An operator of machine tools and handling lines runs some 30,000 slides and gearboxes in its plants. It needs a brushless AC servo motor to drive them as the old motors wear out. Its own workshop makes the repairs and pays for them, so bearings must be common sizes. The shaft seal and the position sensor must be changeable without drawing the rotor.

Drives and cables stay in place. The drives accept analogue or digital position signals and read a temperature sensor. The power cable, 4 x 6 mm² and 16 mm across, ends in bare cores. The signal cable ends in a 12-pole M23 plug. Machines stop and hold under load, then move fast, in dust and oil mist.

| Need | Target or limit |
|---|---|
| Volume | 3,000 a year |
| Factory cost | 500 euros at most |
| Torque | 14 N m continuous at standstill, 42 N m peak |
| Speed and power | 4000 rpm, 4.6 kW continuous there |
| Drive | three-phase, 230 V, 23.3 A continuous, 74 A peak |
| Mounting | 120 mm square flange with the spigot and bolt circle of IEC FF130: 110 mm spigot 3.5 mm deep, four 9 mm holes on a 130 mm circle |
| Shaft end | 24 k6 x 50 mm, 8 x 7 mm key; the driven hub seats in the plane of the mounting face |
| Shaft load | 1000 N radial at mid-length, 200 N axial either way |
| Bearing life | 12,000 h at 4000 rpm under both loads |
| Length behind mounting face | 300 mm |
| Room round the axis, cables unplugged | 125 mm on one side, 75 mm on the other three |
| Mass | 18 kg |
| Surroundings | machine at 40 °C, starts from -15 °C, IP54 |
| Winding | within 155 °C (class F) |

## Design

## What the duty asks

Two states size the motor. At standstill it holds 14 N m on 23.3 A, so it must make 0.60 N m per ampere. At 4000 rpm it gives 4.6 kW, which is 4600 / 419 rad/s = 11 N m, and there the iron heats as well as the copper.

The radial load acts 46 mm ahead of the front bearing's middle, and the bearings stand 198 mm apart. The front one therefore carries 1000 x (198 + 46) / 198 = 1232 N and the rear one 232 N.

## Torque without a gearbox or a fan

A smaller motor behind a 3:1 gear would need only 4.7 N m, but it would turn at 12,000 rpm and add a wearing gearbox to the repair bill. The shaft drives directly.

Ferrite magnets would be cheaper, but they have about a third of the flux density of neodymium. They would need a stack near 480 mm, and 300 mm is the whole length allowed. A 100 mm neodymium stack would need about 22 kPa of shear in the air gap. That calls for forced air, and a fan clogs in oil mist.

I use the length instead. A stack of 160 mm with a 64 mm bore needs 14 / (2π x 0.032² x 0.16) = 14 kPa, which suits a motor cooled through its skin and flange. The length adds up to 9 mm of cover, 58 to the stack, 160 of stack and 44 to the mounting face: 271 mm.

## Winding and rotor

Twelve slots and eight poles put one coil on each tooth, with short end turns. Each coil has 36 turns of 1.06 mm wire, and four coils lie in parallel in each phase. A wire carries 23.3 / 4 = 5.8 A, or 6.6 A/mm². I estimate 0.61 N m/A with warm magnets and 145 V between the lines at 4000 rpm, which leaves the drive voltage in hand.

The sheets are 0.5 mm M400-50A, stamped and baked into packs with bonding varnish. The cost aim picks this common grade over a low-loss one; the heat check below shows the price of that.

The rotor has four packs, each with its poles 3.75° on from the last, which spreads the cogging over one period. It carries 32 arc magnets, 4 mm thick, between ribs on the sheets. At 4000 rpm a 22 g magnet pulls outward with 0.022 x 419² x 0.029 = 112 N. That puts about 14 MPa in the 0.25 mm glass band. The air gap is 0.75 mm.

PPSU liners, PPS wedges and moulded PPS formers insulate the coils. A thermistor bead on each phase trips at 150 °C.

## A housing that keeps its grip when hot

The housing is a 6063-T6 extrusion, sawn to 236 mm and bored from both ends. A cast tube of that length with 1° of draft would change by 4 mm a side, all of it to be bored away. The four corner hollows leave 8 mm round each M8 mounting bolt for its head and washer.

From 20 to 120 °C the aluminium bore grows 0.12 mm more than the steel stack, so a light press fit would let go. The stack goes in with 0.06 mm of play, filled with epoxy that cures at 130 °C. The housing then shrinks onto it and grips at every running temperature.

The front flange and rear shield are die-cast A380, turned on their seats. Milled from solid, the rear shield alone would start as a 2 kg block, which the cost aim rules out at 3,000 a year. Eight M4 screws hold each one. At peak torque each front screw carries 42 / 0.0624 / 8 = 84 N sideways, which friction in the joint takes.

## Bearings and shaft

The front bearing is a 6206, clamped by a screwed cap of turned 6061-T6. The rear one is a 6204 that floats in its hub, so the shaft can grow. A wave spring loads it with an estimated 260 N cold and 210 N hot.

For the 6206 under radial load alone, (20.3 / 1.232)³ gives 18,600 h at 4000 rpm. An outward pull adds to the spring: 0.46 x 1232 + 1.6 x 460 = 1.30 kN, or about 15,800 h.

The shaft is C45, turned and ground. Bending at the 24 mm shoulder is 25 N m / 1357 mm³ = 18 MPa before notch effects. At peak torque the key presses on the hub with 3500 N / (32 x 3 mm) = 36 MPa. The shoulder lies in the mounting plane, and cap, screws and seal stay 2 mm behind it.

## Position sensing at 120 °C

The housing may reach 120 °C. Encoders with built-in electronics usually stop near 100 to 115 °C. A frameless resolver has no electronics, and its signals are analogue, which the drives accept. It sits in the rear shield under a cover with four screws. Three clamps let it be turned to zero and locked.

## Connecting the cables that are there

A power connector would need a new plug on every cable. A terminal box asks only for a ring lug crimped on each bare core. It has an M25 gland for cables of 10 to 17 mm, three M5 studs and an earth screw. It stands over the rear end turns, so the leads rise into it beside the coils and it adds no length. Split silicone bushes close round the leads, so the phase leads can pass with their lugs already crimped on.

The resolver and thermistor wires end in an M23 socket beside the gland. A service loop lets its insert be wired outside the box.

## Assembly and repair

The wound stator is bonded into the housing from the front. The rotor follows with both bearings, front flange and cap already on it. The rear shield, box, resolver, cover and lid come after it.

For repair the rotor leaves by the front. Its largest diameter is 62.5 mm and the stator bore is 64, so the rear shield and the wiring stay in place. The magnets pull sideways, so this needs a guide. The seal comes off with the cap's four screws. The spring then pushes the rotor forward by up to 1.2 mm, and the cap brings it back.

## Check against the brief

One change called for below, the low-loss sheets, is still missing from the model that follows, and it can't be released without it. The flange's sides aren't milled in it either, which the operator may allow.

- **Continuous torque:** to be tested. The estimate is 0.61 x 23.3 = 14.2 N m, with almost no margin. There is no brake, so the operator must be asked what holds each load when the power is off.
- **Peak torque:** to be tested; 42 N m is estimated at 74 A.
- **4000 rpm on 230 V:** to be tested; the estimate is 145 V before winding drops.
- **4.6 kW and class F:** missed on these estimates, and the main weak spot. With an estimated 0.29 K/W, a 120 °C housing allows 80 / 0.29 = 276 W. Copper takes about 98 W, which leaves 178 W for iron at 267 Hz, bearings and seal. Bearings and seal take about 25 W, and even low-loss M270-50A would take about 150 W. M400-50A loses more, so continuous power falls or the steel must be better. The brief fixes the power, so the sheets must change to a thinner low-loss steel, as M270-50A would leave only 178 - 25 - 150 = 3 W. Which grade is enough, what it adds to the cost, whether the winding stays within 35 K of the housing and whether the motor still makes 14 N m have to be worked out, as thinner sheets put more varnish and less iron in the stack.
- **Mounting and shaft end:** met at the mounting face, where the flange is 120 mm square. At its parting line, 15 mm behind, the draft makes it 121. That is 1 mm over, so the sides must be milled or the operator asked to allow it.
- **Shaft loads:** met in strength. Bending and peak torque make √(18² + 3 x 15.5²) = 32 MPa; a notch factor of 3 gives 97 MPa, and C45 bears about 250 MPa in fatigue. Against an inward push the hot spring has only 210 N for 200, so its force must be measured.
- **Bearing life:** met in fatigue, about 15,800 h against 12,000; the life of the grease near 120 °C is to be tested.
- **Length:** met, 271 of 300 mm.
- **Room:** met, 112 of 125 mm over the lid screws and 66 of 75 mm over the cable fittings.
- **Hot surface:** not safe to touch, as a housing at 120 °C burns skin at once. A yellow hot-surface sign, 50 mm a side, is glued to the top of the housing ahead of the terminal box, on the side with the most room. The manual must call for a barrier on the machine wherever a hand could reach the motor.
- **Mass:** met on an estimate of 16 kg against 18.
- **IP54 and cold start:** to be tested. Between the signal opening and the nearest housing groove the box gasket has only 3.5 mm of flat. The silicone gaskets must be tried in oil mist too.
- **Existing drives:** not shown. They must supply the resolver with 7 V at 10 kHz and read PTC thermistors, which the operator has yet to confirm.
- **Existing cables:** the power cable fits once each core has an M5 ring lug crimped on; the signal cable plugs in as it is, if its pin order matches. That order, and the heat both cables bear beside a 120 °C housing, are still to be asked.
- **Repair:** met. Both bearings are common sizes, and seal and resolver come off with the rotor in place. A new resolver must be set to zero under direct current.
- **Volume:** the tooling suits 3,000 a year.
- **Factory cost:** not costed. Parts, tooling and labour must be priced against the 500 euros before release.

design.py (build123d, millimetres) builds the pieces and their assembly, and ends with product, the parts list, where each made piece names the folder of its shop programs. Its other words: bodies: what moves as one, the first standing still; joins: how the copies of a body hold; joints: a tree, each at 0 in the pose drawn; flexible: thin and springy; cables: drawn only; order: each copy with the way it comes from, and how far; show: about six seconds of the product at work; stands: false if it is held, hung or bolted down; mounted: what a wall, door or bench holds; yearly: how many are made in a year; spec: the ratings, loads, sizes and flows of such a product; drives: what moves each axis; tools: tool points with their payload; tolerances: datums, sizes and fits that matter, by piece. Part 1 of 3:

FILE: design.py
"""Brushless AC servo motor: 120 mm frame, 14 N m at 23.3 A, 4000 rpm, with resolver and terminal box."""

import math

from build123d import *


# Round pieces are built along their own z, with y up. A station is a distance along the motor from the rear shield's outer face.

# ---- Frame section. A corner hollow: from the middle of a flat to its wall, its radius, the radius of its shoulders
FRAME = 120
HOUSING_HOLLOW = (38, 7.5, 5)  # leaves 8 round each M8 mounting bolt, for its head and washer (DIN 974-1)
SHIELD_HOLLOW = (39, 8, 6)
GROOVE_W = 1.5
GROOVE_DEPTH, HOLLOW_GROOVE_DEPTH = 2.5, 1.5
FLAT_GROOVES = (31.6, 35.3)  # from the middle of a flat
HOLLOW_GROOVE = 54.5  # from the axis, in the wall of the hollow
GROOVE_LIP = 0.35
TIE_SIDE, TIE_OUT = 33, 53  # shield screws, one in each shoulder

# ---- Threads: pitch, tap drill, clearance hole; socket screws: head diameter, key
THREAD = {3: (0.5, 2.5, 3.4), 4: (0.7, 3.3, 4.5), 5: (0.8, 4.2, 5.5), 8: (1.25, 6.8, 9)}
SOCKET_HEAD = {3: (5.5, 2.5), 4: (7, 3), 5: (8.5, 4)}
DRILL_POINT = 118
COUNTERBORE = 8
TIE_SCREW, SHORT_SCREW = 16, 10  # M4: the shields; the cover, the bearing cap and the box
TIE_GRIP = 7  # shield metal under the screw's head
LEAD_IN = 0.5

# ---- Stations
SHIELD_T = 11
HOUSING_L = 236
FLANGE_T = 15
FLANGE_AT = SHIELD_T + HOUSING_L
FACE_AT = FLANGE_AT + FLANGE_T  # the mounting face
STACK_AT, STACK_L = 58, 160
STACK_END = STACK_AT + STACK_L

# ---- Housing
BORE = 106  # stator seat and both shield registers
EXTRUDED_BORE = 105  # stays as a land that stops the stator
REGISTER_L = 8
BORE_LEAD_IN = (0.6, 1.5)  # radial, axial: the O-rings pass here
TIE_TAP, TIE_DRILL = 11, 13.5
BOX_TAP, BOX_DRILL = 7.5, 9
PIN_AT, PIN_D, PIN_L, PIN_OUT = (20, -55), 3, 10, 3.5  # ISO 8752: the rear shield goes on one way only
PIN_HOLE_L, PIN_SOCKET_L = PIN_L - PIN_OUT + 0.5, PIN_OUT + 1

# ---- Shield spigots and their O-rings
SPIGOT_PLAY = 0.1
SPIGOT_L = 7
SPIGOT_INSIDE = 97
CORD = 2
CORD_DEPTH, CORD_SLOT = 1.6, 2.7
CORD_LAND = 2  # from the shield's face to the groove
SHIELD_RING_BORE = BORE - 2 * CORD

# ---- Castings
STOCK = 0.8  # on the machined faces of the shields and the cover
DRAFT = 1.5
CORE_DRAFT = 3
CAST_R, CORE_R = 1.5, 0.8
RIB_T = 4

# ---- Rear shield
SEAT_D, SEAT_H = 116, 1.5  # the round seat of the cover
EDGE_R = 0.8
RECESS_D, RECESS_FLOOR = 84, 7  # resolver recess
REAR_HUB_D, REAR_HUB_END = 60, 51
REAR_HUB_HOLE = 38
REAR_RIBS, REAR_RIB_H, REAR_RIB_REACH = 6, 14, 44
RIM_POCKET, RIM_POCKET_DEPTH, RIM_BOSS = (93, 109), 10.5, 7.6
SHOULDER_CORE_AT, SHOULDER_CORE, SHOULDER_CORE_DEPTH = (26, 55), 4, 7
RECEPTACLE_R, RECEPTACLE_SLOT, RECEPTACLE_LUG = 35.5, (13, 5.5), 11  # on the far side: its window, and from there to its screw
CREEP_CORD, CREEP_DEPTH, CREEP_SLOT = 1.5, 1.2, 2  # an O-ring keeps the floating outer ring from turning in its seat

# ---- Rear cover
COVER_D, COVER_TOP_D, COVER_H = 113, 111, 6
COVER_WALL = 2.2
PAD_H, PAD_IN, PAD_OUT, PAD_GAP, PADS = 0.8, 58, 108, 3, 8
PAD_DRAFT = 20
DISC_D, DISC_CROWN = 50, 0.7
COVER_PCD = 104
NOTCH_IN, NOTCH_W, NOTCH_FLARE, NOTCH_FLOOR = 47.6, 8.6, 10, 2.6
COVER_LIP_T, COVER_LIP_L, COVER_PLAY = 2.5, 3, 0.1
COVER_POCKET = (92, 107)  # between the sealing land and the rim
COVER_TAP, COVER_DRILL = 8.6, 10

# ---- Front flange: IEC 60072 FF130
FLANGE_W = 121  # at the parting line; the draft brings it to 120 at the mounting face
FLANGE_DRAFT = 2
FLANGE_CORNER, FLANGE_CORNER_R = 13.5, 6
PILOT_D, PILOT_L = 110, 3.5  # IEC spigot 110 j6
PILOT_INSIDE = 105
RIM_CORES, RIM_CORE_DEPTH = [(12.5, 56, 3.6), (21.5, 54.6, 6)], 10.5  # along a flat, from the axis, diameter
MOUNT_PCD, MOUNT_HOLE = 130, 9
MOUNT_BOSS, SCREW_POCKET_IN, SCREW_POCKET_OUT = 14, 56.8, 57.8
FRONT_WEB = 4.5
FRONT_HUB_D, FRONT_HUB_L, FRONT_HUB_HOLE = 72, 17.5, 55
FRONT_RIBS, FRONT_RIB_H = 8, 9
CAP_PAD_D, CAP_PAD, CAP_BOSS, CAP_BOSS_L = 87, 4.8, 9, 8.5  # the pad under the bearing cap, and the bosses for its screws

# ---- Bearings (bore, outside, width, ring thickness, ball), circlips and spring
FRONT_BEARING, FRONT_BEARING_AT = (30, 62, 16, 5.2, 9.5), 233  # 6206, fixed: C 20.3 kN under 1.23 kN gives 19,000 h at 4000 rpm
REAR_BEARING, REAR_BEARING_AT = (20, 47, 14, 4.3, 7.9), 36  # 6204, floating
JOURNAL_GRIP = 0.01  # with js5, a fit between k5 and m5
FLOAT_PLAY = 0.02
FRONT_CLIP_T, FRONT_CLIP_GROOVE = 1.5, 28.6  # DIN 471
REAR_CLIP_T, REAR_CLIP_GROOVE = 1.2, 19  # DIN 471
CLIP_PLAY = 0.1
WAVE_OD, WAVE_ID, WAVE_T, WAVE_H, WAVES, WAVE_TURNS = 46.6, 39.2, 0.5, 2.2, 4, 2
WAVE_FREE = 3.4  # with the bearings' play taken up it presses with 260 N cold and 210 N hot, more than the rated thrust
WAVE_AT = REAR_BEARING_AT - WAVE_H
FRONT_BEARING_END = FRONT_BEARING_AT + FRONT_BEARING[2]
REAR_BEARING_END = REAR_BEARING_AT + REAR_BEARING[2]
CREEP_AT = REAR_BEARING_AT + REAR_BEARING[2] / 2

# ---- Bearing cap: clamps the fixed bearing's outer ring and carries the shaft seal
HUB_GAP = 2  # cap, screws and seal stay this far behind the shaft's shoulder
CAP_D, CAP_T, CAP_PLAY, CAP_EDGE = 86, 7.5, 0.05, 0.3
CAP_H = FACE_AT - HUB_GAP - FRONT_BEARING_END
CAP_SPIGOT_D, CAP_SPIGOT_L = FRONT_BEARING[1] - CAP_PLAY, CAP_H - CAP_T  # it seats on the ring, 0.7 before the cap would meet the flange
CAP_RECESS, CAP_HOLE = 2, 42
CAP_PCD, CAP_GRIP, CAP_TAP, CAP_DRILL = 74, 2.7, 8.6, 10
SEAL_D, SEAL_W = 47, 7  # DIN 3760
SEAL_AT = FRONT_BEARING_END + CAP_SPIGOT_L

# ---- Stator: 12 tooth coils in star, 4 in parallel a phase, class F
SHEET = 0.5
STACKING = 0.975  # the rest is the sheets' coat of bonding varnish, which insulates them and is baked to make each pack one solid block
SHEETS = round(STACKING * STACK_L / SHEET)
SHEET_PITCH = (STACK_L - SHEET) / (SHEETS - 1)
BOND_GAP = 0.06  # on the diameter; filled with epoxy that cures at 130 C, so that the housing grips at every running temperature
STATOR_D = BORE - BOND_GAP
STATOR_BORE = 64
SLOTS = 12
SLOT_PITCH = 360 / SLOTS
TOOTH_W = 8
SLOT_BOTTOM = 46.8  # along a tooth
SHOE_BACK = 33.8  # along a slot
SLOT_MOUTH, SLOT_R, SHOE_R = 3, 0.8, 0.5
KEY_GROOVES, KEY_GROOVE_R = 4, 1.5  # the keys of the stacking fixture lie in these
LINER_T, LINER_R, LINER_PLAY, LINER_OVER = 0.32, 0.5, 0.03, 3
LINER_LIPS = 3.2  # between the lips that line the backs of the shoes
LINER_L = STACK_L + 2 * LINER_OVER
LANE = 2.7  # between the two coils of a slot: the way of the winder's 2.3 needle, then filled by the wedge's web
WEDGE_W, WEDGE_PLAY, WEDGE_TO, WEDGE_OVER = 8.6, 0.1, 47.7, 5
WEDGE_L = STACK_L + 2 * WEDGE_OVER
COIL_FROM, COIL_TO, COIL_R, COIL_BEND = 35, SLOT_BOTTOM - LINER_PLAY - LINER_T, 0.8, 1.5
FORMER_OD, FORMER_ID, FORMER_WALL, FORMER_H = 103, 97.4, 1.6, 9
NOSE_H, LIP_FROM, LIP_W, LIP_T = LINER_OVER + COIL_BEND, 32.2, 11, 1.4
PLASTIC_DRAFT = 1
THERMISTOR_D, THERMISTOR_L = 3.5, 7  # over its two sleeves

# ---- Rotor: 8 poles in 4 rings, staggered over one cogging period
CORE_D, CORE_SEAT, CORE_GRIP = 54, 30, 0.05  # one pack for each ring, warmed to 150 C and pressed on
STACK_HOLE, STACK_PCD = 4, 39
POLE_RIB_W, POLE_RIB_H, POLE_RIB_R = 4, 1, 0.4  # the magnets lie between these
POLES, RINGS = 8, 4
MAGNET_T, MAGNET_ARC = 4, 36
PACK_L = STACK_L / RINGS
MAGNET_PLAY = 0.3  # endwise, between the balance rings and the staggered ribs of the next packs; the glue fills it
MAGNET_L = PACK_L - MAGNET_PLAY
STAGGER = 360 / math.lcm(POLES, SLOTS) / RINGS
PACK_TURN = 360 / POLES + STAGGER  # from one pack to the next
PACK_COUNT = SHEETS // RINGS
BAND_T = 0.25  # leaves an air gap of 0.75
BALANCE_D, BALANCE_T = 61, 5
BALANCE_GRIP = 0.08  # half of it is left at 130 C

# ---- Shaft
SHAFT_D, SHAFT_L = 24, 50  # IEC 60072 shaft end, 24 k6 x 50
KEY_W, KEY_H, KEY_L, KEYWAY_DEPTH = 8, 7, 40, 4  # DIN 6885 A
KEYWAY_W = KEY_W - 0.03  # P9
TAIL_KEY, TAIL_KEY_L, TAIL_KEYWAY_DEPTH, TAIL_KEY_AT = 3, 10, 1.8, 23  # DIN 6885 A, for the resolver's rotor
TAIL_KEYWAY_W = TAIL_KEY - 0.02  # P9
CENTRE_TAP, CENTRE_DRILL = 19, 24  # DIN 332 centre thread M8
SEAL_TRACK = 29.9  # 30 h11: the bearing passes over it freely; its end is the shoulder for the hub, in the plane of the mounting face
COLLAR_D = 37
REAR_SHOULDER, REAR_SHOULDER_L = 26, 1.5
TAIL_AT, TAIL_D, TAIL_PITCH = -4, 12, 1
TAIL_RELIEF_D, TAIL_RELIEF_W = 10.5, 2.5

# ---- Resolver, size 21
RESOLVER_D, RESOLVER_L, RESOLVER_AT = 52, 26, 5
RESOLVER_ROTOR_D, RESOLVER_GAP, RESOLVER_BORE = 33, 0.4, 17
RESOLVER_PLAY, RESOLVER_LEAD_R, RESOLVER_LEAD_ANGLE, RESOLVER_KEYWAY = 0.02, 21, 58, 1.4
RESOLVER_END = RESOLVER_AT + RESOLVER_L
SPACER_D, SPACER_T = 22, 2.5
NUT_AF, NUT_H = 18, 6  # ISO 4035 M12 x 1
CLAMP_D, CLAMP_T, CLAMP_FOOT, CLAMP_R = 12, 2, 6.4, 29.4
CLAMP_GAP = 0.3  # under the foot, so that the rim always presses
CLAMP_H = RECESS_FLOOR - RESOLVER_AT + CLAMP_T - CLAMP_GAP
CLAMP_SCREW, CLAMP_TAP, CLAMP_DRILL, CLAMP_BOSS = 10, 7, 8.5, 8
RECEPTACLE_T, RECEPTACLE_RIM, RECEPTACLE_H, RECEPTACLE_TAIL, RECEPTACLE_PLAY = 2, 1, 6, 6, 0.2
PLUG_H, PLUG_NOSE = 4, (9, 3.4)

# ---- Terminal box and lid; places on its floor count from its middle
BOX_W, BOX_H, BOX_R, BOX_AT = 77, 42, 3, 41
BOX_WALL, ENTRY_WALL, BOX_FLOOR = 3, 6, 3
BOX_POST, POST_R = 10.5, 4  # corner posts
POST_CORE_D, POST_CORE_L, POST_CORE_PITCH = 6.6, 27, 64.4
BOX_SCREW_X, BOX_SCREW_Y = (-24, 27), 24.5  # inside the grooves and the shield's seam, which run under the gasket
FOOT_D, FOOT_DRAFT = 7, 5  # round each screw of box and lid: they seat on bare metal, set the squeeze and carry the earth
LID_SCREW, LID_PITCH, LID_TAP, LID_DRILL = 12, 67, 8.5, 10.5
LID_H, LID_WALL, LID_BEVEL, LID_DRAFT = 7.5, 2.5, 1.3, 2
LID_CORNER, LID_CORNER_R, LID_CORNER_H = 9.7, 4, 4.7
BOX_GASKET_T, BOX_GASKET_GAP = 2, 1.3  # free, squeezed
LID_GASKET_T, LID_GASKET_GAP = 1.5, 1  # free, squeezed
ENTRY_FACE = 37.3  # the spot faces of the cable entries
SOCKET_AT, SOCKET_THREAD, SOCKET_SPOT = (-17, 18), 20, 26  # along the far wall, and up it
GLAND_AT, GLAND_THREAD, GLAND_SPOT = (14.5, 22), 25, 33
ENTRY_PITCH = 1.5
POWER_BUSH_AT, POWER_BUSH = (-9.5, 10), (21, 9)
SIGNAL_BUSH_AT, SIGNAL_BUSH = (-13, 22.5), 9
BUSH_L, BUSH_RIM, BUSH_GRIP = 8, 1.5, 0.4
BARB, BARB_L = 0.7, 1.2  # catches under the box's floor
LEAD_D, LEAD_PITCH, LEAD_BEND = 4, 6, 12
LINK_D, LINK_RISE, LINK_OFF = 2.8, 6.5, 6  # between the coils; degrees off the tooth
STAR_R, LINK_RADII = 36.4, (39.3, 42.2, 45.1)  # of the star point's links, and of each phase's
SIGNAL_D, SIGNAL_PITCH, SENSOR_WIRE = 2.5, 2.8, 1.5
LOOP_R, LOOP_ASIDE = 8, 9  # the service loop of the signal leads
EARTH_AT, EARTH_BOSS, EARTH_H, EARTH_SCREW = (24, -12), 11, 7, 10

# ---- Terminal board: it lies across the box from the gland, so that the power cable's cores have 30 mm to fan out
BOARD_AT, BOARD_L, BOARD_W, BOARD_H = (POWER_BUSH_AT[0], -13), 46, 14, 8
PLINTH_T = 2  # cast on the box's floor, under the board
STUD_PITCH, STUD_L, STUD_SEAT = 16, 10, 15  # long enough for the cable's lug, back to back with the motor's
STUD_COLLAR, STUD_GROOVE = 12.5, 1.5
BARRIER_T, BARRIER_H = 2.4, 12
EAR_AT, EAR_D, EAR_T, BOARD_SCREW = (-STUD_PITCH / 2, 11), 8, 3.5, 8
EAR_HOLES = [EAR_AT, (-EAR_AT[0], -EAR_AT[1])]
M5_AF, M5_NUT_H, WASHER_D, WASHER_T = 8, 4.7, 10, 1
M5_EYE = 5.3
LOCK_OD, LOCK_W, LOCK_T = 9.2, 1.8, 1.2  # DIN 127 B, 2.4 free
LUG_W, LUG_T, LUG_REACH, LUG_TUBE, LUG_BORE, LUG_BARREL = 10, 1, 11, 5.7, 3.6, 6  # DIN 46234

# ---- Cable fittings, rating plate and warning sign
SOCKET_D, SOCKET_L, SOCKET_COLLAR, SOCKET_TAIL = 23, 29, (25, 4), 7  # M23 signal receptacle
GLAND_AF, GLAND_H, GLAND_HEX, GLAND_TAIL, GLAND_BORE, GLAND_SEAL = 29, 27, 6.5, 8, 17, 21.2
GLAND_SQUEEZE = 0.3
PLATE_L, PLATE_W, PLATE_T, PLATE_R, PLATE_AT = 70, 40, 0.46, 3, 150
SIGN_SIDE = 50  # a triangle on the top flat, between its grooves

AXIS_H = FLANGE_W / 2
BOX_Z = AXIS_H + FRAME / 2 + BOX_GASKET_GAP
ON_BASE = (Align.CENTER, Align.CENTER, Align.MIN)
HANGING = (Align.CENTER, Align.CENTER, Align.MAX)


def slope(degrees):
    return math.tan(math.radians(degrees))


def polar(radius, degrees):
    return radius * math.cos(math.radians(degrees)), radius * math.sin(math.radians(degrees))


def square_pattern(pitch):
    return [(a * pitch / 2, b * pitch / 2) for a, b in ((1, 1), (-1, 1), (-1, -1), (1, -1))]


def in_shoulders(side, out):
    """Eight places, one toward each end of each flat, in order round the frame."""
    return sorted([(a * u, b * v) for u, v in ((side, out), (out, side)) for a in (1, -1) for b in (1, -1)], key=lambda p: math.atan2(p[1], p[0]))


TIE_HOLES = in_shoulders(TIE_SIDE, TIE_OUT)
SHOULDER_CORES = in_shoulders(*SHOULDER_CORE_AT)
MOUNT_HOLES = [polar(MOUNT_PCD / 2, 45 + 90 * k) for k in range(4)]
COVER_HOLES = [polar(COVER_PCD / 2, 45 + 90 * k) for k in range(4)]
CAP_HOLES = [polar(CAP_PCD / 2, 90 * k) for k in range(4)]
RECEPTACLE_HOLE = (RECEPTACLE_R, RECEPTACLE_LUG)
CLAMP_HOLES = [polar(CLAMP_R, 90 + 120 * k) for k in range(3)]
BOX_HOLES = [(x, side * BOX_SCREW_Y) for x in BOX_SCREW_X for side in (1, -1)]
LID_HOLES = square_pattern(LID_PITCH)
BOARD_HOLES = [(BOARD_AT[0] + x, BOARD_AT[1] + y) for x, y in EAR_HOLES]
STUDS = [-STUD_PITCH, 0, STUD_PITCH]


def half_section(points, plane=Plane.XZ):
    """A face through corners, which are (radius, z) on the usual plane; a third number rounds that corner."""
    with BuildSketch(plane) as section:
        with BuildLine():
            Polyline(*[p[:2] for p in points], close=True)
        make_face()
        for p in points:
            if len(p) > 2:
                fillet(section.vertices().sort_by_distance((p[0], p[1], 0))[0], p[2])
    return section.sketch


def inside(profile):
    """The room between a bored profile and the axis."""
    return half_section([(0, profile[0][1]), *profile, (0, profile[-1][1])])


def outside(profile, reach=FRAME):
    """The room outside a turned profile."""
    return half_section([(reach, profile[0][1]), *profile, (reach, profile[-1][1])])


def tapped_hole(size, thread, drilled):
    """A blind tapped hole that runs down from z = 0."""
    core = THREAD[size][1] / 2
    with BuildPart() as hole:
        revolve(inside([(size / 2, 0), (size / 2, -thread), (core, -thread), (core, -drilled), (0.001, -drilled - core / slope(DRILL_POINT / 2))]), Axis.Z)
    return hole.part


def drilled_hole(d, depth):
    """A blind plain hole that runs down from z = 0."""
    with BuildPart() as hole:
        revolve(inside([(d / 2, 0), (d / 2, -depth), (0.001, -depth - d / 2 / slope(DRILL_POINT / 2))]), Axis.Z)
    return hole.part


# ======== Frame


def sharp_corners(outline):
    """The corners in which two edges meet at an angle."""
    edges = outline.wire().order_edges()
    return [outline.vertices().sort_by_distance(b @ 0)[0] for a, b in zip(edges, [*edges[1:], edges[0]]) if (a % 1).dot(b % 0) < 0.99]


def frame_outline(hollow, grooved=False):
    """Four flats and four corner hollows."""
    wall, hollow_r, shoulder_r = hollow
    with BuildSketch() as outline:
        Rectangle(FRAME, 2 * wall)
        Rectangle(2 * wall, FRAME)
        corners = outline.vertices().group_by(lambda v: round(math.hypot(v.X, v.Y)))
        fillet(corners[1], shoulder_r)
        fillet(outline.vertices().group_by(lambda v: round(math.hypot(v.X, v.Y)))[0], hollow_r)
        if grooved:
            with PolarLocations(0, 4):
                with Locations(*[(FRAME / 2, side * u) for u in FLAT_GROOVES for side in (1, -1)]):
                    SlotOverall(2 * GROOVE_DEPTH, GROOVE_W, mode=Mode.SUBTRACT)
                with Locations((HOLLOW_GROOVE, wall), (HOLLOW_GROOVE, -wall)):
                    SlotOverall(2 * HOLLOW_GROOVE_DEPTH, GROOVE_W, rotation=90, mode=Mode.SUBTRACT)
            chamfer(sharp_corners(outline), GROOVE_LIP)  # the lips of the grooves
    return outline.sketch


HOUSING_REAR_BORE = [(BORE / 2 + BORE_LEAD_IN[0], 0), (BORE / 2, BORE_LEAD_IN[1]), (BORE / 2, REGISTER_L), (EXTRUDED_BORE / 2, REGISTER_L + 1)]
HOUSING_SEAT = [(BORE / 2, STACK_AT - SHIELD_T), (BORE / 2, HOUSING_L - BORE_LEAD_IN[1]), (BORE / 2 + BORE_LEAD_IN[0], HOUSING_L)]


def housing_top():
    """The top flat, with its origin under the middle of the box."""
    return Plane((0, FRAME / 2, BOX_AT - SHIELD_T), x_dir=(0, 0, 1), z_dir=(0, 1, 0))


def lead_openings():
    with BuildSketch() as openings:
        with Locations(POWER_BUSH_AT):
            SlotOverall(*POWER_BUSH)
        with Locations(SIGNAL_BUSH_AT):
            Circle(SIGNAL_BUSH / 2)
    return openings.sketch


def make_housing():
    with BuildPart() as housing:
        extrude(frame_outline(HOUSING_HOLLOW, grooved=True), HOUSING_L, dir=(0, 0, 1))
        Cylinder(EXTRUDED_BORE / 2, HOUSING_L, align=ON_BASE, mode=Mode.SUBTRACT)
        revolve(inside(HOUSING_REAR_BORE), Axis.Z, mode=Mode.SUBTRACT)
        revolve(inside(HOUSING_SEAT), Axis.Z, mode=Mode.SUBTRACT)
        with Locations(Location((0, 0, HOUSING_L)), Rotation(180, 0, 0)):
            with Locations(*TIE_HOLES):
                add(tapped_hole(4, TIE_TAP, TIE_DRILL), mode=Mode.SUBTRACT)
        with Locations(Location((*PIN_AT, 0), (180, 0, 0))):
            add(drilled_hole(PIN_D, PIN_HOLE_L), mode=Mode.SUBTRACT)
        with Locations(housing_top()):  # box screws and lead openings
            with Locations(*BOX_HOLES):
                add(tapped_hole(4, BOX_TAP, BOX_DRILL), mode=Mode.SUBTRACT)
        extrude(housing_top() * lead_openings(), FRAME / 4, dir=(0, -1, 0), mode=Mode.SUBTRACT)
    return housing.part


def spigot_profile(face, way):
    """A shield's spigot with its O-ring groove, from its tip to the face that seats on the housing."""
    r, root = (BORE - SPIGOT_PLAY) / 2, BORE / 2 - CORD_DEPTH
    steps = [(r - LEAD_IN, SPIGOT_L), (r, SPIGOT_L - LEAD_IN), (r, CORD_LAND + CORD_SLOT), (root, CORD_LAND + CORD_SLOT), (root, CORD_LAND),
             (r, CORD_LAND), (r, 0)]
    return [(radius, face + way * z) for radius, z in steps]


def cast_ring(inner, outer, root, tip, draft=CORE_DRAFT):
    """The section of a drafted ring; its radii hold at the tip."""
    lean = abs(tip - root) * slope(draft)
    return half_section([(max(inner - lean, 0), root), (outer + lean, root), (outer, tip), (inner, tip)])


def rib(corners):
    """A drafted rib along x, through (radius, z) corners; the first two lie at its root."""
    root, tip = corners[0][1], corners[-1][1]
    with BuildPart() as web:
        extrude(half_section(corners), RIB_T, both=True)
        flank = [(RIB_T, root - 1), (RIB_T, root), (RIB_T / 2, root, CORE_R), (RIB_T / 2 - (tip - root) * slope(CORE_DRAFT), tip, CORE_R)]
        extrude(half_section([*flank, *[(-u, *rest) for u, *rest in flank[::-1]]], Plane.YZ), FRAME, dir=(1, 0, 0), mode=Mode.INTERSECT)
    return web.part


REAR_WEB_AT = SHIELD_T + STOCK
RECESS_PROFILE = [
    (RECESS_D / 2 + CORD_SLOT, -SEAT_H), (RECESS_D / 2 + CORD_SLOT, CORD_DEPTH - SEAT_H), (RECESS_D / 2 + 0.3, CORD_DEPTH - SEAT_H),
    (RECESS_D / 2, CORD_DEPTH - SEAT_H + 0.3),
    (RECESS_D / 2, RECESS_FLOOR), (RESOLVER_D / 2 + LEAD_IN, RECESS_FLOOR), (RESOLVER_D / 2, RECESS_FLOOR + LEAD_IN), (RESOLVER_D / 2, RESOLVER_END),
    (REAR_HUB_HOLE / 2, RESOLVER_END), (REAR_HUB_HOLE / 2, WAVE_AT)]
REAR_SEAT_R = (REAR_BEARING[1] + FLOAT_PLAY) / 2
REAR_SEAT_PROFILE = [(REAR_SEAT_R + LEAD_IN, REAR_HUB_END), (REAR_SEAT_R, REAR_HUB_END - LEAD_IN), (REAR_SEAT_R, WAVE_AT)]


def cored_holes(places, d, face, depth, tip=(CORE_R,)):
    """Drafted pins with rounded tips that go into a face by a depth, which may be negative."""
    with BuildPart() as pins:
        with Locations(*[(x, y, face) for x, y in places]):
            add(revolve(inside([(d / 2, 0), (d / 2 - abs(depth) * slope(CORE_DRAFT), depth, *tip)]), Axis.Z, mode=Mode.PRIVATE))
    return pins.part


def pocket(core, end):
    """Rounds the edges at the tip of each core: its lowest (0) or its highest (-1) ones."""
    return Compound([solid.fillet(CORE_R, solid.edges().group_by(Axis.Z)[end]) for solid in core.solids()])


def rear_shield_casting():
    hub_end, spigot_end, hub_root = REAR_HUB_END + STOCK, SHIELD_T + SPIGOT_L + STOCK, REAR_HUB_D / 2 + (REAR_HUB_END + STOCK - REAR_WEB_AT) * slope(DRAFT)
    with BuildPart() as casting:
        outline = frame_outline(SHIELD_HOLLOW).moved(Location((0, 0, SHIELD_T)))
        extrude(outline, SHIELD_T, dir=(0, 0, -1), taper=DRAFT)
        fillet(casting.edges().group_by(Axis.Z)[0], EDGE_R)
        extrude(outline, STOCK, dir=(0, 0, 1))
        revolve(cast_ring(0, SEAT_D / 2 - 0.4, 0, -SEAT_H - STOCK, 10), Axis.Z)
        revolve(half_section([  # hub, web and spigot
            (0, SHIELD_T), (SEAT_D / 2 - 2, SHIELD_T), (SEAT_D / 2 - 2, REAR_WEB_AT), (BORE / 2 + STOCK + 0.3, REAR_WEB_AT, CORE_R),
            (BORE / 2 + STOCK, spigot_end), (SPIGOT_INSIDE / 2, spigot_end),
            (SPIGOT_INSIDE / 2 - SPIGOT_L * slope(CORE_DRAFT), REAR_WEB_AT, CAST_R), (hub_root, REAR_WEB_AT, CAST_R),
            (REAR_HUB_D / 2, hub_end), (0, hub_end)]), Axis.Z)
        with PolarLocations(0, REAR_RIBS, 90):
            add(rib([(REAR_HUB_D / 2 - 1, REAR_WEB_AT), (REAR_RIB_REACH, REAR_WEB_AT), (REAR_HUB_D / 2 - 1, REAR_WEB_AT + REAR_RIB_H)]))
        with Locations(*[(x, y, SHIELD_T) for x, y in CLAMP_HOLES]):
            Cone(CLAMP_BOSS / 2 + 0.4, CLAMP_BOSS / 2, CLAMP_DRILL, align=ON_BASE)
        revolve(inside([  # the cored recess and bores
            (RECESS_D / 2 - STOCK / 2, -SEAT_H - STOCK), (RECESS_D / 2 - STOCK, RECESS_FLOOR - STOCK, CAST_R),
            (RESOLVER_D / 2 - STOCK / 2, RECESS_FLOOR - STOCK),
            (RESOLVER_D / 2 - 1.6 * STOCK, RESOLVER_END - STOCK, CAST_R), (REAR_HUB_HOLE / 2 - STOCK, RESOLVER_END - STOCK),
            (REAR_HUB_HOLE / 2 - STOCK / 2, WAVE_AT + STOCK),
            (REAR_SEAT_R - 1.4 * STOCK, WAVE_AT + STOCK, CAST_R), (REAR_SEAT_R - STOCK / 2, hub_end)]), Axis.Z, mode=Mode.SUBTRACT)
        with BuildSketch(Plane.XY.offset(-SEAT_H - STOCK)):  # four pockets under the cover keep the rim's wall even
            Circle(RIM_POCKET[1] / 2)
            Circle(RIM_POCKET[0] / 2, mode=Mode.SUBTRACT)
            with PolarLocations(COVER_PCD / 2, 4, 45):
                Rectangle(COVER_PCD / 2, RIM_BOSS, mode=Mode.SUBTRACT)
            fillet(vertices(), CAST_R + 0.5)
        add(pocket(extrude(amount=RIM_POCKET_DEPTH, taper=CORE_DRAFT, mode=Mode.PRIVATE), -1), mode=Mode.SUBTRACT)
        add(cored_holes(TIE_HOLES, COUNTERBORE - STOCK, 0, SHIELD_T - TIE_GRIP - STOCK / 2), mode=Mode.SUBTRACT)
        add(cored_holes(SHOULDER_CORES, SHOULDER_CORE, REAR_WEB_AT, -SHOULDER_CORE_DEPTH), mode=Mode.SUBTRACT)
    return casting.part


def make_rear_shield():
    with BuildPart() as shield:
        add(rear_shield_casting())
        revolve(inside([(FRAME, -SEAT_H - 2 * STOCK), (FRAME, -SEAT_H)]), Axis.Z, mode=Mode.SUBTRACT)
        revolve(inside([(FRAME, REAR_HUB_END), (FRAME, REAR_HUB_END + 2 * STOCK)]), Axis.Z, mode=Mode.SUBTRACT)
        tip = SHIELD_T + SPIGOT_L
        revolve(outside([(SPIGOT_INSIDE / 2 - 1, tip + 2 * STOCK), (SPIGOT_INSIDE / 2 - 1, tip), *spigot_profile(SHIELD_T, 1)]), Axis.Z, mode=Mode.SUBTRACT)
        revolve(inside(RECESS_PROFILE), Axis.Z, mode=Mode.SUBTRACT)
        revolve(inside(REAR_SEAT_PROFILE), Axis.Z, mode=Mode.SUBTRACT)
        with Locations(*[(x, y, SHIELD_T - TIE_GRIP) for x, y in TIE_HOLES]):
            Cylinder(COUNTERBORE / 2, SHIELD_T, align=HANGING, mode=Mode.SUBTRACT)
            Cylinder(THREAD[4][2] / 2, TIE_GRIP, align=ON_BASE, mode=Mode.SUBTRACT)
        with Locations(*[Location((x, y, -SEAT_H), (180, 0, 0)) for x, y in COVER_HOLES]):
            add(tapped_hole(4, COVER_TAP, COVER_DRILL), mode=Mode.SUBTRACT)
        with Locations(*[Location((x, y, RECESS_FLOOR), (180, 0, 0)) for x, y in CLAMP_HOLES]):
            add(tapped_hole(3, CLAMP_TAP, CLAMP_DRILL), mode=Mode.SUBTRACT)
        with Locations((0, 0, CREEP_AT)):
            Cylinder(REAR_SEAT_R + CREEP_DEPTH, CREEP_SLOT, mode=Mode.SUBTRACT)
        with BuildSketch(Plane.XY.offset(RECESS_FLOOR)):  # the resolver's receptacle and its screw
            with Locations((RECEPTACLE_R, 0)):
                SlotOverall(*RECEPTACLE_SLOT, rotation=90)
            with Locations(RECEPTACLE_HOLE):
                Circle(3 / 2)
        extrude(amount=REAR_WEB_AT - RECESS_FLOOR + CAST_R, mode=Mode.SUBTRACT)
        with Locations((*PIN_AT, SHIELD_T)):
            add(drilled_hole(THREAD[PIN_D][2], PIN_SOCKET_L), mode=Mode.SUBTRACT)
    return shield.part


FRONT_SEAT_R = FRONT_BEARING[1] / 2
FRONT_SEAT_FLOOR = FRONT_BEARING_AT - FLANGE_AT
FRONT_SEAT_PROFILE = [(FRONT_SEAT_R + LEAD_IN, CAP_PAD), (FRONT_SEAT_R, CAP_PAD - LEAD_IN), (FRONT_SEAT_R, FRONT_SEAT_FLOOR),
                      (FRONT_HUB_HOLE / 2, FRONT_SEAT_FLOOR), (FRONT_HUB_HOLE / 2, -FRONT_HUB_L)]
PILOT_PROFILE = [(PILOT_D / 2 - LEAD_IN, FLANGE_T + PILOT_L), (PILOT_D / 2, FLANGE_T + PILOT_L - LEAD_IN), (PILOT_D / 2, FLANGE_T)]


def flange_outline():
    with BuildSketch() as outline:
        Rectangle(FLANGE_W, FLANGE_W)
        chamfer(outline.vertices(), FLANGE_CORNER)
        fillet(outline.vertices(), FLANGE_CORNER_R)
    return outline.sketch


def front_flange_casting():
    hub_end, spigot_end, floor, face, pilot_end = -FRONT_HUB_L - STOCK, -SPIGOT_L - STOCK, FRONT_WEB - STOCK, FLANGE_T + STOCK, FLANGE_T + PILOT_L + STOCK
    lean = slope(CORE_DRAFT)
    with BuildPart() as casting:
        extrude(flange_outline(), face, dir=(0, 0, 1), taper=FLANGE_DRAFT)
        extrude(flange_outline(), STOCK, dir=(0, 0, -1))
        Cylinder(BORE / 2, FRAME, mode=Mode.SUBTRACT)
        revolve(half_section([  # hub, web, spigot, pilot and the pad under the cap
            (0, hub_end), (FRONT_HUB_D / 2, hub_end), (FRONT_HUB_D / 2 + FRONT_HUB_L * slope(DRAFT), -STOCK, CAST_R),
            (SPIGOT_INSIDE / 2 - SPIGOT_L * lean, -STOCK, CAST_R),
            (SPIGOT_INSIDE / 2, spigot_end), (BORE / 2 + STOCK, spigot_end), (BORE / 2 + STOCK + 0.3, -STOCK, CORE_R), (FRAME / 2 - 2, -STOCK),
            (FRAME / 2 - 2, face), (PILOT_D / 2 + STOCK + 0.2, face, CORE_R), (PILOT_D / 2 + STOCK, pilot_end),
            (PILOT_INSIDE / 2, pilot_end), (PILOT_INSIDE / 2 - (pilot_end - floor) * slope(FLANGE_DRAFT), floor, CAST_R),
            (CAP_PAD_D / 2 + CAP_PAD - floor, floor), (CAP_PAD_D / 2, CAP_PAD), (0, CAP_PAD)]), Axis.Z)
        with PolarLocations(0, FRONT_RIBS, 180 / FRONT_RIBS):
            add(rib([(CAP_D / 2, floor), (PILOT_D / 2 - 1, floor), (PILOT_D / 2 - 1, floor + FRONT_RIB_H)]))
        with Locations(*CAP_HOLES):
            Cone(CAP_BOSS / 2, CAP_BOSS / 2 + CAP_BOSS_L * lean, CAP_BOSS_L, align=HANGING)
        revolve(inside([  # the cored bores
            (FRONT_SEAT_R - STOCK / 2, CAP_PAD), (FRONT_SEAT_R - 1.5 * STOCK, FRONT_SEAT_FLOOR + STOCK, CAST_R),
            (FRONT_HUB_HOLE / 2 - STOCK, FRONT_SEAT_FLOOR + STOCK), (FRONT_HUB_HOLE / 2 - STOCK / 2, hub_end)]), Axis.Z, mode=Mode.SUBTRACT)
        add(cored_holes(CAP_HOLES, THREAD[4][1] - 0.2, CAP_PAD, -CAP_TAP), mode=Mode.SUBTRACT)
        for side, out, d in RIM_CORES:  # behind the housing's flats, to keep the rim's wall even
            add(cored_holes(in_shoulders(side, out), d, -STOCK, RIM_CORE_DEPTH), mode=Mode.SUBTRACT)
        add(cored_holes(MOUNT_HOLES, MOUNT_HOLE - STOCK / 2, face, -face - STOCK, tip=()), mode=Mode.SUBTRACT)
        with BuildSketch(Plane.XY.offset(face)):  # the shield screws sit in pockets beside the mounting bosses
            Rectangle(2 * SCREW_POCKET_OUT, 2 * SCREW_POCKET_OUT)
            chamfer(vertices(), FLANGE_CORNER)
            Circle(SCREW_POCKET_IN, mode=Mode.SUBTRACT)
            with PolarLocations(0, 2, 0, 180):
                Rectangle(FRAME, 2 * TIE_SIDE - COUNTERBORE - 2, mode=Mode.SUBTRACT)
            with PolarLocations(MOUNT_PCD / 2, 4, 45):
                Circle(MOUNT_BOSS / 2, mode=Mode.SUBTRACT)
                Rectangle(2 * MOUNT_BOSS, RIB_T + 1, mode=Mode.SUBTRACT)
            offset(amount=-CAST_R)
            offset(amount=CAST_R)
        add(pocket(extrude(amount=TIE_GRIP + STOCK / 2 - face, taper=CORE_DRAFT, mode=Mode.PRIVATE), 0), mode=Mode.SUBTRACT)
    return casting.part


def make_front_flange():
    with BuildPart() as flange:
        add(front_flange_casting())
        revolve(inside([(FRAME, -FRONT_HUB_L - 2 * STOCK), (FRAME, -FRONT_HUB_L)]), Axis.Z, mode=Mode.SUBTRACT)
        revolve(inside([(FRAME, FLANGE_T + PILOT_L), (FRAME, FLANGE_T + PILOT_L + 2 * STOCK)]), Axis.Z, mode=Mode.SUBTRACT)
        revolve(outside([(SPIGOT_INSIDE / 2 - 1, -SPIGOT_L - 2 * STOCK), (SPIGOT_INSIDE / 2 - 1, -SPIGOT_L), *spigot_profile(0, -1)]), Axis.Z,
                mode=Mode.SUBTRACT)
        revolve(outside(PILOT_PROFILE), Axis.Z, mode=Mode.SUBTRACT)
        revolve(inside(FRONT_SEAT_PROFILE), Axis.Z, mode=Mode.SUBTRACT)
        with Locations(*[(x, y, CAP_PAD) for x, y in CAP_HOLES]):
            add(tapped_hole(4, CAP_TAP, CAP_DRILL), mode=Mode.SUBTRACT)
        with Locations(*MOUNT_HOLES):
            Cylinder(MOUNT_HOLE / 2, FLANGE_T, align=ON_BASE, mode=Mode.SUBTRACT)
        with Locations(*[(x, y, TIE_GRIP) for x, y in TIE_HOLES]):
            Cylinder(COUNTERBORE / 2, FLANGE_T, align=ON_BASE, mode=Mode.SUBTRACT)
            Cylinder(THREAD[4][2] / 2, TIE_GRIP, align=HANGING, mode=Mode.SUBTRACT)
    return flange.part


CAP_OUTSIDE = [(CAP_SPIGOT_D / 2 - CAP_EDGE, 0), (CAP_SPIGOT_D / 2, CAP_EDGE), (CAP_SPIGOT_D / 2, CAP_SPIGOT_L), (CAP_D / 2 - LEAD_IN, CAP_SPIGOT_L),
               (CAP_D / 2, CAP_SPIGOT_L + LEAD_IN), (CAP_D / 2, CAP_H - LEAD_IN), (CAP_D / 2 - LEAD_IN, CAP_H)]
SEAL_PROFILE = [(SEAL_D / 2 + 0.4, CAP_H), (SEAL_D / 2, CAP_H - 1), (SEAL_D / 2, CAP_SPIGOT_L), (CAP_HOLE / 2, CAP_SPIGOT_L)]
CAP_RECESS_PROFILE = [(FRONT_HUB_HOLE / 2, 0), (FRONT_HUB_HOLE / 2, CAP_RECESS), (CAP_HOLE / 2, CAP_RECESS)]


def make_bearing_cap():
    with BuildPart() as cap:
        revolve(half_section([*CAP_OUTSIDE, *SEAL_PROFILE, *CAP_RECESS_PROFILE[::-1]]), Axis.Z)
        with Locations(*[(x, y, CAP_H) for x, y in CAP_HOLES]):
            CounterBoreHole(THREAD[4][2] / 2, COUNTERBORE / 2, CAP_T - CAP_GRIP)
    return cap.part


def cover_notches(grow=0):
    """The four notches for the screws, on the diagonals."""
    near, half, far = NOTCH_IN - grow, NOTCH_W / 2 + grow, COVER_D / 2 + 4
    with BuildSketch() as notch:
        with BuildLine():
            flare = half + (far - near) * slope(NOTCH_FLARE)
            Polyline((near, -half), (far, -flare), (far, flare), (near, half), close=True)
        make_face()
        fillet(notch.vertices().group_by(Axis.X)[0], 2)
    with BuildSketch() as notches:
        with PolarLocations(0, 4, 45):
            add(notch.sketch)
    return notches.sketch


COVER_LIP_R = (RECESS_D - COVER_PLAY) / 2
COVER_LIP_PROFILE = [(COVER_LIP_R - LEAD_IN, -COVER_LIP_L), (COVER_LIP_R, LEAD_IN - COVER_LIP_L), (COVER_LIP_R, 0)]


def rear_cover_casting():
    ceiling, lip_in, lip_end = COVER_H - COVER_WALL, COVER_LIP_R - COVER_LIP_T, -COVER_LIP_L - STOCK
    with BuildPart() as cover:
        revolve(half_section([
            (0, COVER_H), (COVER_TOP_D / 2, COVER_H, EDGE_R), (COVER_D / 2, 0), (COVER_D / 2, -STOCK), (COVER_LIP_R + STOCK + 0.2, -STOCK, CORE_R),
            (COVER_LIP_R + STOCK, lip_end), (lip_in, lip_end), (lip_in - 0.6, ceiling, CAST_R), (0, ceiling)]), Axis.Z)
        with BuildSketch(Plane.XY.offset(COVER_H)) as fields:  # eight raised fields between the ring groove and the radial grooves
            Circle(PAD_OUT / 2)
            Circle(PAD_IN / 2, mode=Mode.SUBTRACT)
            with PolarLocations(PAD_OUT / 2, PADS, 180 / PADS):
                Rectangle(PAD_OUT, PAD_GAP, mode=Mode.SUBTRACT)
            add(cover_notches(grow=1.2), mode=Mode.SUBTRACT)
            fillet(fields.vertices().filter_by(lambda v: min(abs(2 * math.hypot(v.X, v.Y) - d) for d in (PAD_IN, PAD_OUT)) < 0.01), EDGE_R)
        extrude(amount=PAD_H, taper=PAD_DRAFT)
        with BuildSketch(Plane.XZ):  # the crowned centre
            with BuildLine():
                rim = (DISC_D / 2 - PAD_H * slope(PAD_DRAFT), COVER_H + PAD_H)
                crown = (0, COVER_H + PAD_H + DISC_CROWN)
                Polyline(crown, (0, COVER_H), (DISC_D / 2, COVER_H), rim)
                TangentArc(crown, rim, tangent=(1, 0))
            make_face()
        revolve(axis=Axis.Z)
        extrude(cover_notches().moved(Location((0, 0, NOTCH_FLOOR))), COVER_H, dir=(0, 0, 1), taper=-5, mode=Mode.SUBTRACT)
        with BuildSketch(Plane.XY.offset(-STOCK)):  # pockets keep the rim's wall even
            Circle(COVER_POCKET[1] / 2)
            Circle(COVER_POCKET[0] / 2, mode=Mode.SUBTRACT)
            add(cover_notches(grow=COVER_WALL + 0.5), mode=Mode.SUBTRACT)
            offset(amount=-CAST_R)
            offset(amount=CAST_R)
        add(pocket(extrude(amount=ceiling + STOCK, taper=6, mode=Mode.PRIVATE), -1), mode=Mode.SUBTRACT)
        with Locations(*[(x, y, NOTCH_FLOOR) for x, y in COVER_HOLES]):
            Cone(THREAD[4][2] / 2 + 0.25, THREAD[4][2] / 2, NOTCH_FLOOR + STOCK, align=HANGING, mode=Mode.SUBTRACT)
    return cover.part


def make_rear_cover():
    with BuildPart() as cover:
        add(rear_cover_casting())
        revolve(outside([(0, -COVER_LIP_L - 1), (0, -COVER_LIP_L), *COVER_LIP_PROFILE]), Axis.Z, mode=Mode.SUBTRACT)
    return cover.part


# ======== Terminal box


def box_outline(width=BOX_W):
    with BuildSketch() as outline:
        RectangleRounded(width, width, BOX_R)
    return outline.sketch


def box_opening(post=BOX_POST, far_wall=BOX_WALL):
    """The room between the walls and the four corner posts."""
    with BuildSketch() as opening:
        with Locations((0, (BOX_WALL - far_wall) / 2)):
            Rectangle(BOX_W - 2 * BOX_WALL, BOX_W - BOX_WALL - far_wall)
        with Locations(*square_pattern(BOX_W)):
            RectangleRounded(2 * post, 2 * post, POST_R, mode=Mode.SUBTRACT)
    return opening.sketch


def board_outline():
    with BuildSketch() as outline:
        RectangleRounded(BOARD_L, BOARD_W, 2)
        with Locations(*[(x, y / 2) for x, y in EAR_HOLES]):
            SlotCenterToCenter(EAR_AT[1], EAR_D, rotation=90)
        fillet(outline.vertices().filter_by(lambda v: abs(v.Y) < BOARD_W / 2 + 0.01 and abs(v.X) < BOARD_L / 2 - 3), 1.5)
    return outline.sketch


def feet(places, height):
    with BuildPart() as bosses:
        with Locations(*places):
            Cone(FOOT_D / 2 - height * slope(FOOT_DRAFT), FOOT_D / 2, height, align=HANGING)
    return bosses.part


def entry_face(place):
    """A spot face in the far wall; z points out."""
    return Plane((place[0], ENTRY_FACE, place[1]), x_dir=(1, 0, 0), z_dir=(0, 1, 0))


ENTRIES = [(SOCKET_AT, SOCKET_THREAD, SOCKET_SPOT), (GLAND_AT, GLAND_THREAD, GLAND_SPOT)]


def terminal_box_casting():
    with BuildPart() as box:
        extrude(box_outline().moved(Location((0, 0, BOX_H))), BOX_H, dir=(0, 0, -1), taper=DRAFT)
        room = extrude(box_opening(far_wall=ENTRY_WALL).moved(Location((0, 0, BOX_H))), BOX_H - BOX_FLOOR, dir=(0, 0, -1), taper=DRAFT, mode=Mode.PRIVATE)
        add(room.fillet(1, room.edges().filter_by(lambda e: e.center().Z < BOX_H - 1 and (e.center().Z < BOX_FLOOR + 0.1 or is_corner(room, e)))),
            mode=Mode.SUBTRACT)
        extrude(board_outline().moved(Location((*BOARD_AT, BOX_FLOOR + PLINTH_T))), PLINTH_T, dir=(0, 0, -1), taper=-8)
        with Locations((*EARTH_AT, BOX_FLOOR)):
            Cone(EARTH_BOSS / 2 + 0.4, EARTH_BOSS / 2, EARTH_H - BOX_FLOOR, align=ON_BASE)
        floor = box.faces().filter_by_position(Axis.Z, BOX_FLOOR - 0.01, BOX_FLOOR + 0.01).sort_by(SortBy.AREA)[-1]
        fillet([edge for root in floor.inner_wires() for edge in root.edges()], LEAD_IN)
        add(cored_holes(square_pattern(POST_CORE_PITCH), POST_CORE_D, 0, POST_CORE_L), mode=Mode.SUBTRACT)  # the posts are cored from both ends
        add(cored_holes(LID_HOLES, THREAD[4][1] - 0.2, BOX_H, -LID_TAP), mode=Mode.SUBTRACT)
        add(feet(BOX_HOLES, BOX_GASKET_GAP))
        extrude(lead_openings(), BOX_FLOOR, dir=(0, 0, 1), taper=-CORE_DRAFT, mode=Mode.SUBTRACT)
    return box.part


def is_corner(solid, edge):
    """Whether two faces meet at an angle along this edge."""
    middle = edge @ 0.5
    normals = [f.normal_at(middle) for f in solid.faces() if edge in f.edges()]
    return len(normals) == 2 and normals[0].dot(normals[1]) < 0.99


def make_terminal_box():
    with BuildPart() as box:
        add(terminal_box_casting())
        with Locations(*[(x, y, BOX_H) for x, y in LID_HOLES]):
            add(tapped_hole(4, LID_TAP, LID_DRILL), mode=Mode.SUBTRACT)
        with Locations(*[(x, y, BOX_FLOOR) for x, y in BOX_HOLES]):
            Cylinder(THREAD[4][2] / 2, BOX_FLOOR + BOX_GASKET_GAP, align=HANGING, mode=Mode.SUBTRACT)
        with Locations(*BOARD_HOLES):
            Cylinder(3 / 2, BOX_FLOOR + PLINTH_T, align=ON_BASE, mode=Mode.SUBTRACT)
        with Locations(EARTH_AT):
            Cylinder(5 / 2, EARTH_H, align=ON_BASE, mode=Mode.SUBTRACT)
        for place, size, spot in ENTRIES:
            with Locations(entry_face(place)):
                Cylinder(spot / 2, BOX_WALL, align=ON_BASE, mode=Mode.SUBTRACT)
                Cylinder(size / 2, 2 * ENTRY_WALL, align=HANGING, mode=Mode.SUBTRACT)
    return box.part

def make_lid():
    with BuildPart() as lid:
        extrude(box_outline(), LID_H, dir=(0, 0, 1), taper=LID_DRAFT)
        chamfer(lid.edges().group_by(Axis.Z)[-1], LID_BEVEL)
        with BuildSketch(Plane.XY.offset(LID_CORNER_H)):  # lowered corners
            with Locations(*square_pattern(BOX_W)):
                RectangleRounded(2 * LID_CORNER, 2 * LID_CORNER, LID_CORNER_R)
        extrude(amount=LID_H, taper=-6, mode=Mode.SUBTRACT)
        room = extrude(box_opening(post=LID_CORNER + LID_WALL), LID_H - LID_WALL, dir=(0, 0, 1), taper=5, mode=Mode.PRIVATE)
        add(room.fillet(1, room.edges().filter_by(lambda e: e.center().Z > 1 and (e.center().Z > LID_H - LID_WALL - 0.1 or is_corner(room, e)))),
            mode=Mode.SUBTRACT)
        add(feet(LID_HOLES, LID_GASKET_GAP))
        with Locations(*[(x, y, LID_CORNER_H) for x, y in LID_HOLES]):
            Cone(THREAD[4][2] / 2 + 0.2, THREAD[4][2] / 2, LID_CORNER_H + LID_GASKET_GAP, align=HANGING, mode=Mode.SUBTRACT)
    return lid.part


BOX_GASKET_W = BOX_W - 2 * BOX_H * slope(DRAFT)


def box_gasket_outline():
    with BuildSketch() as gasket:
        add(box_outline(BOX_GASKET_W))
        add(lead_openings(), mode=Mode.SUBTRACT)
        with Locations(*BOX_HOLES):
            Circle(FOOT_D / 2, mode=Mode.SUBTRACT)
    return gasket.sketch


def make_box_gasket():
    with BuildPart() as gasket:
        extrude(box_gasket_outline(), BOX_GASKET_T, dir=(0, 0, 1))
    return gasket.part


def lid_gasket_outline():
    """It passes inside the lid's screws, and their feet locate it."""
    notch = BOX_W - LID_PITCH + FOOT_D
    with BuildSketch() as gasket:
        add(box_outline())
        add(box_opening(post=LID_CORNER + LID_WALL), mode=Mode.SUBTRACT)
        with Locations(*square_pattern(BOX_W)):
            RectangleRounded(notch, notch, FOOT_D / 2, mode=Mode.SUBTRACT)
    return gasket.sketch


def make_lid_gasket():
    with BuildPart() as gasket:
        extrude(lid_gasket_outline(), LID_GASKET_T, dir=(0, 0, 1))
    return gasket.part


def terminal_board_moulding():
    """The board with its room for the studs filled."""
    with BuildPart() as board:
        extrude(board_outline(), EAR_T, dir=(0, 0, 1), taper=PLASTIC_DRAFT)
        with BuildSketch(Plane.XY.offset(EAR_T)):
            RectangleRounded(BOARD_L - 0.4, BOARD_W - 0.4, 2)
        extrude(amount=BOARD_H - EAR_T, taper=PLASTIC_DRAFT)
        with BuildSketch(Plane.XY.offset(BOARD_H)):  # barriers between the phases
            with GridLocations(STUD_PITCH, 1, 2, 1):
                RectangleRounded(BARRIER_T, BOARD_W - 1, 0.8)
        extrude(amount=BARRIER_H, taper=PLASTIC_DRAFT)
        with Locations(*EAR_HOLES):
            Cylinder(THREAD[3][2] / 2, EAR_T, align=ON_BASE, mode=Mode.SUBTRACT)
    return board.part


def stud_places():
    return [Location((x, 0, STUD_SEAT), (0, 0, 90)) for x in STUDS]


def make_terminal_board():
    with BuildPart() as board:
        add(terminal_board_moulding())
        with Locations(*stud_places()):  # moulded over the collars of three brass studs
            add(make_terminal_stud(), mode=Mode.SUBTRACT)
    return board.part


def bush_profile(width):
    """Rim, neck, barb and nose, for an opening of this width."""
    r, neck = width / 2, (width + BUSH_GRIP) / 2
    return [(r + BUSH_RIM, BUSH_RIM), (r + BUSH_RIM, 0), (neck, 0), (neck, -BOX_FLOOR), (r + BARB, -BOX_FLOOR), (neck, -BOX_FLOOR - BARB_L),
            (neck, LEAD_IN - BUSH_L), (neck - LEAD_IN, -BUSH_L)]


def make_power_bush():
    """One of two halves, which are laid round the leads once their lugs have passed the opening."""
    length, width = POWER_BUSH
    half, profile = (length - width) / 2, bush_profile(width)
    with BuildPart() as bush:
        extrude(half_section([*profile, *[(-r, z) for r, z in profile[::-1]]], Plane.YZ), half, both=True)
        with PolarLocations(half, 2, 0):
            add(revolve(inside(profile).rotate(Axis.Z, -90), Axis.Z, 180, mode=Mode.PRIVATE))
        with GridLocations(LEAD_PITCH, 1, 3, 1):
            Cylinder(LEAD_D / 2, 3 * BUSH_L, mode=Mode.SUBTRACT)
        split(bisect_by=Plane.ZX)
    return bush.part


def make_signal_bush():
    """One of two halves."""
    with BuildPart() as bush:
        revolve(inside(bush_profile(SIGNAL_BUSH)), Axis.Z, 180)
        Cylinder(SIGNAL_D / 2, 3 * BUSH_L, mode=Mode.SUBTRACT)
        with GridLocations(2 * SIGNAL_PITCH, 1, 2, 1):
            Cylinder(SENSOR_WIRE / 2, 3 * BUSH_L, mode=Mode.SUBTRACT)
    return bush.part


def rating_plate_outline():
    with BuildSketch() as plate:
        RectangleRounded(PLATE_L, PLATE_W, PLATE_R)
    return plate.sketch


def make_rating_plate():
    with BuildPart() as plate:
        extrude(rating_plate_outline(), PLATE_T, dir=(0, 0, 1))
    return plate.part


def make_warning_sign():
    with BuildPart() as sign:
        with BuildSketch() as triangle:
            RegularPolygon(SIGN_SIDE / math.sqrt(3), 3)
            fillet(triangle.vertices(), PLATE_R)
        extrude(amount=PLATE_T)
    return sign.part


# ======== Stator


def beside_slot(along, across, side=1):
    """A point given along and across a tooth, seen from the slot beside it, which lies on +x."""
    c, s = polar(1, SLOT_PITCH / 2)
    return along * c + across * s, side * (along * s - across * c)


def slot_corners():
    c, s = polar(1, SLOT_PITCH / 2)
    shoe, bottom = beside_slot((SHOE_BACK - TOOTH_W / 2 * s) / c, TOOTH_W / 2), beside_slot(SLOT_BOTTOM, TOOTH_W / 2)
    half = [(STATOR_BORE / 2 - 2, SLOT_MOUTH / 2), (SHOE_BACK, SLOT_MOUTH / 2), (*shoe, SHOE_R), (*bottom, SLOT_R)]
    return [*[(u, -v, *radius) for u, v, *radius in half], (SLOT_BOTTOM / c, 0), *half[::-1]]


KEY_GROOVE_PLACES = [polar(BORE / 2, SLOT_PITCH + 360 * k / KEY_GROOVES) for k in range(KEY_GROOVES)]


def make_stator_lamination():
    slot = half_section(slot_corners(), Plane.XY)
    with BuildPart() as lamination:
        with BuildSketch():
            Circle(STATOR_D / 2)
            Circle(STATOR_BORE / 2, mode=Mode.SUBTRACT)
            with PolarLocations(0, SLOTS, SLOT_PITCH / 2):
                add(slot, mode=Mode.SUBTRACT)
            with Locations(*KEY_GROOVE_PLACES):
                Circle(KEY_GROOVE_R, mode=Mode.SUBTRACT)
        extrude(amount=SHEET)
    return lamination.part


def liner_corners(inset):
    """The liner's path round the slot from lip to lip, this far inside the iron."""
    c, s = polar(1, SLOT_PITCH / 2)
    flank, bottom, back = TOOTH_W / 2 + inset, SLOT_BOTTOM - inset, SHOE_BACK + inset
    half = [(back, LINER_LIPS / 2), beside_slot((back - flank * s) / c, flank), beside_slot(bottom, flank)]
    return [*[(u, -v) for u, v in half], (bottom / c, 0), *half[::-1]]


def liner_outline():
    with BuildSketch() as outline:
        with BuildLine():
            FilletPolyline(*liner_corners(LINER_PLAY), radius=LINER_R + LINER_T)
            FilletPolyline(*liner_corners(LINER_PLAY + LINER_T), radius=LINER_R)
            for end in (0, -1):
                Line(liner_corners(LINER_PLAY)[end], liner_corners(LINER_PLAY + LINER_T)[end])
        make_face()
    return outline.sketch


def make_slot_liner():
    with BuildPart() as liner:
        extrude(liner_outline(), LINER_L, dir=(0, 0, 1))
    return liner.part


def wedge_corners():
    """A T section. Its head laps the liner's lips and bears on both coils, and its web parts their two phases."""
    ridge, web = COIL_FROM / polar(1, SLOT_PITCH / 2)[0], (LANE - WEDGE_PLAY) / 2
    half = [(SHOE_BACK + LINER_PLAY + LINER_T, WEDGE_W / 2), *[(ridge - v * slope(SLOT_PITCH / 2), v) for v in (WEDGE_W / 2, web)],
            (WEDGE_TO - LEAD_IN, web), (WEDGE_TO, web - LEAD_IN)]
    return [*[(u, -v) for u, v in half], *half[::-1]]


def make_slot_wedge():
    with BuildPart() as wedge:
        extrude(half_section(wedge_corners(), Plane.XY), WEDGE_L, dir=(0, 0, 1))
    return wedge.part


def make_coil_former():
    """Insulates one end of the stack and guides the turns round each tooth."""
    with BuildPart() as tooth:
        with BuildSketch(Plane.YZ.offset(LIP_FROM + LIP_T / 2)) as nose:
            Trapezoid(TOOTH_W, NOSE_H, 90 - PLASTIC_DRAFT, align=(Align.CENTER, Align.MIN))
            fillet(nose.vertices().group_by(Axis.Y)[-1], COIL_BEND)
        extrude(amount=(FORMER_OD - FORMER_WALL - LIP_T) / 2 - LIP_FROM)
        with BuildSketch(Plane.XY.offset(NOSE_H)):  # a trough keeps the wall even; the turns bridge it
            with Locations(((COIL_FROM + FORMER_ID / 2) / 2, 0)):
                RectangleRounded(FORMER_ID / 2 - COIL_FROM, TOOTH_W - 2 * FORMER_WALL - 0.8, 1)
        extrude(amount=FORMER_WALL - NOSE_H, taper=CORE_DRAFT, mode=Mode.SUBTRACT)
        with BuildSketch():
            with Locations((LIP_FROM + LIP_T / 2, 0)):
                RectangleRounded(LIP_T, LIP_W, 0.5)
        extrude(amount=FORMER_H, taper=PLASTIC_DRAFT)
    lean = FORMER_H * slope(PLASTIC_DRAFT)
    with BuildPart() as former:
        revolve(half_section([(FORMER_ID / 2, 0), (FORMER_OD / 2, 0), (FORMER_OD / 2 - lean, FORMER_H), (FORMER_OD / 2 - FORMER_WALL, FORMER_H),
                              (FORMER_OD / 2 - FORMER_WALL - lean, FORMER_WALL), (FORMER_ID / 2 + 0.1, FORMER_WALL)]), Axis.Z)
        with PolarLocations(0, SLOTS):
            add(tooth.part)
    return former.part


COIL_FLANK = TOOTH_W / 2 + LINER_PLAY + LINER_T


def coil_side(along):
    """From the middle of a tooth to the outside of its coil."""
    return along * slope(SLOT_PITCH / 2) - LANE / 2 / polar(1, SLOT_PITCH / 2)[0]
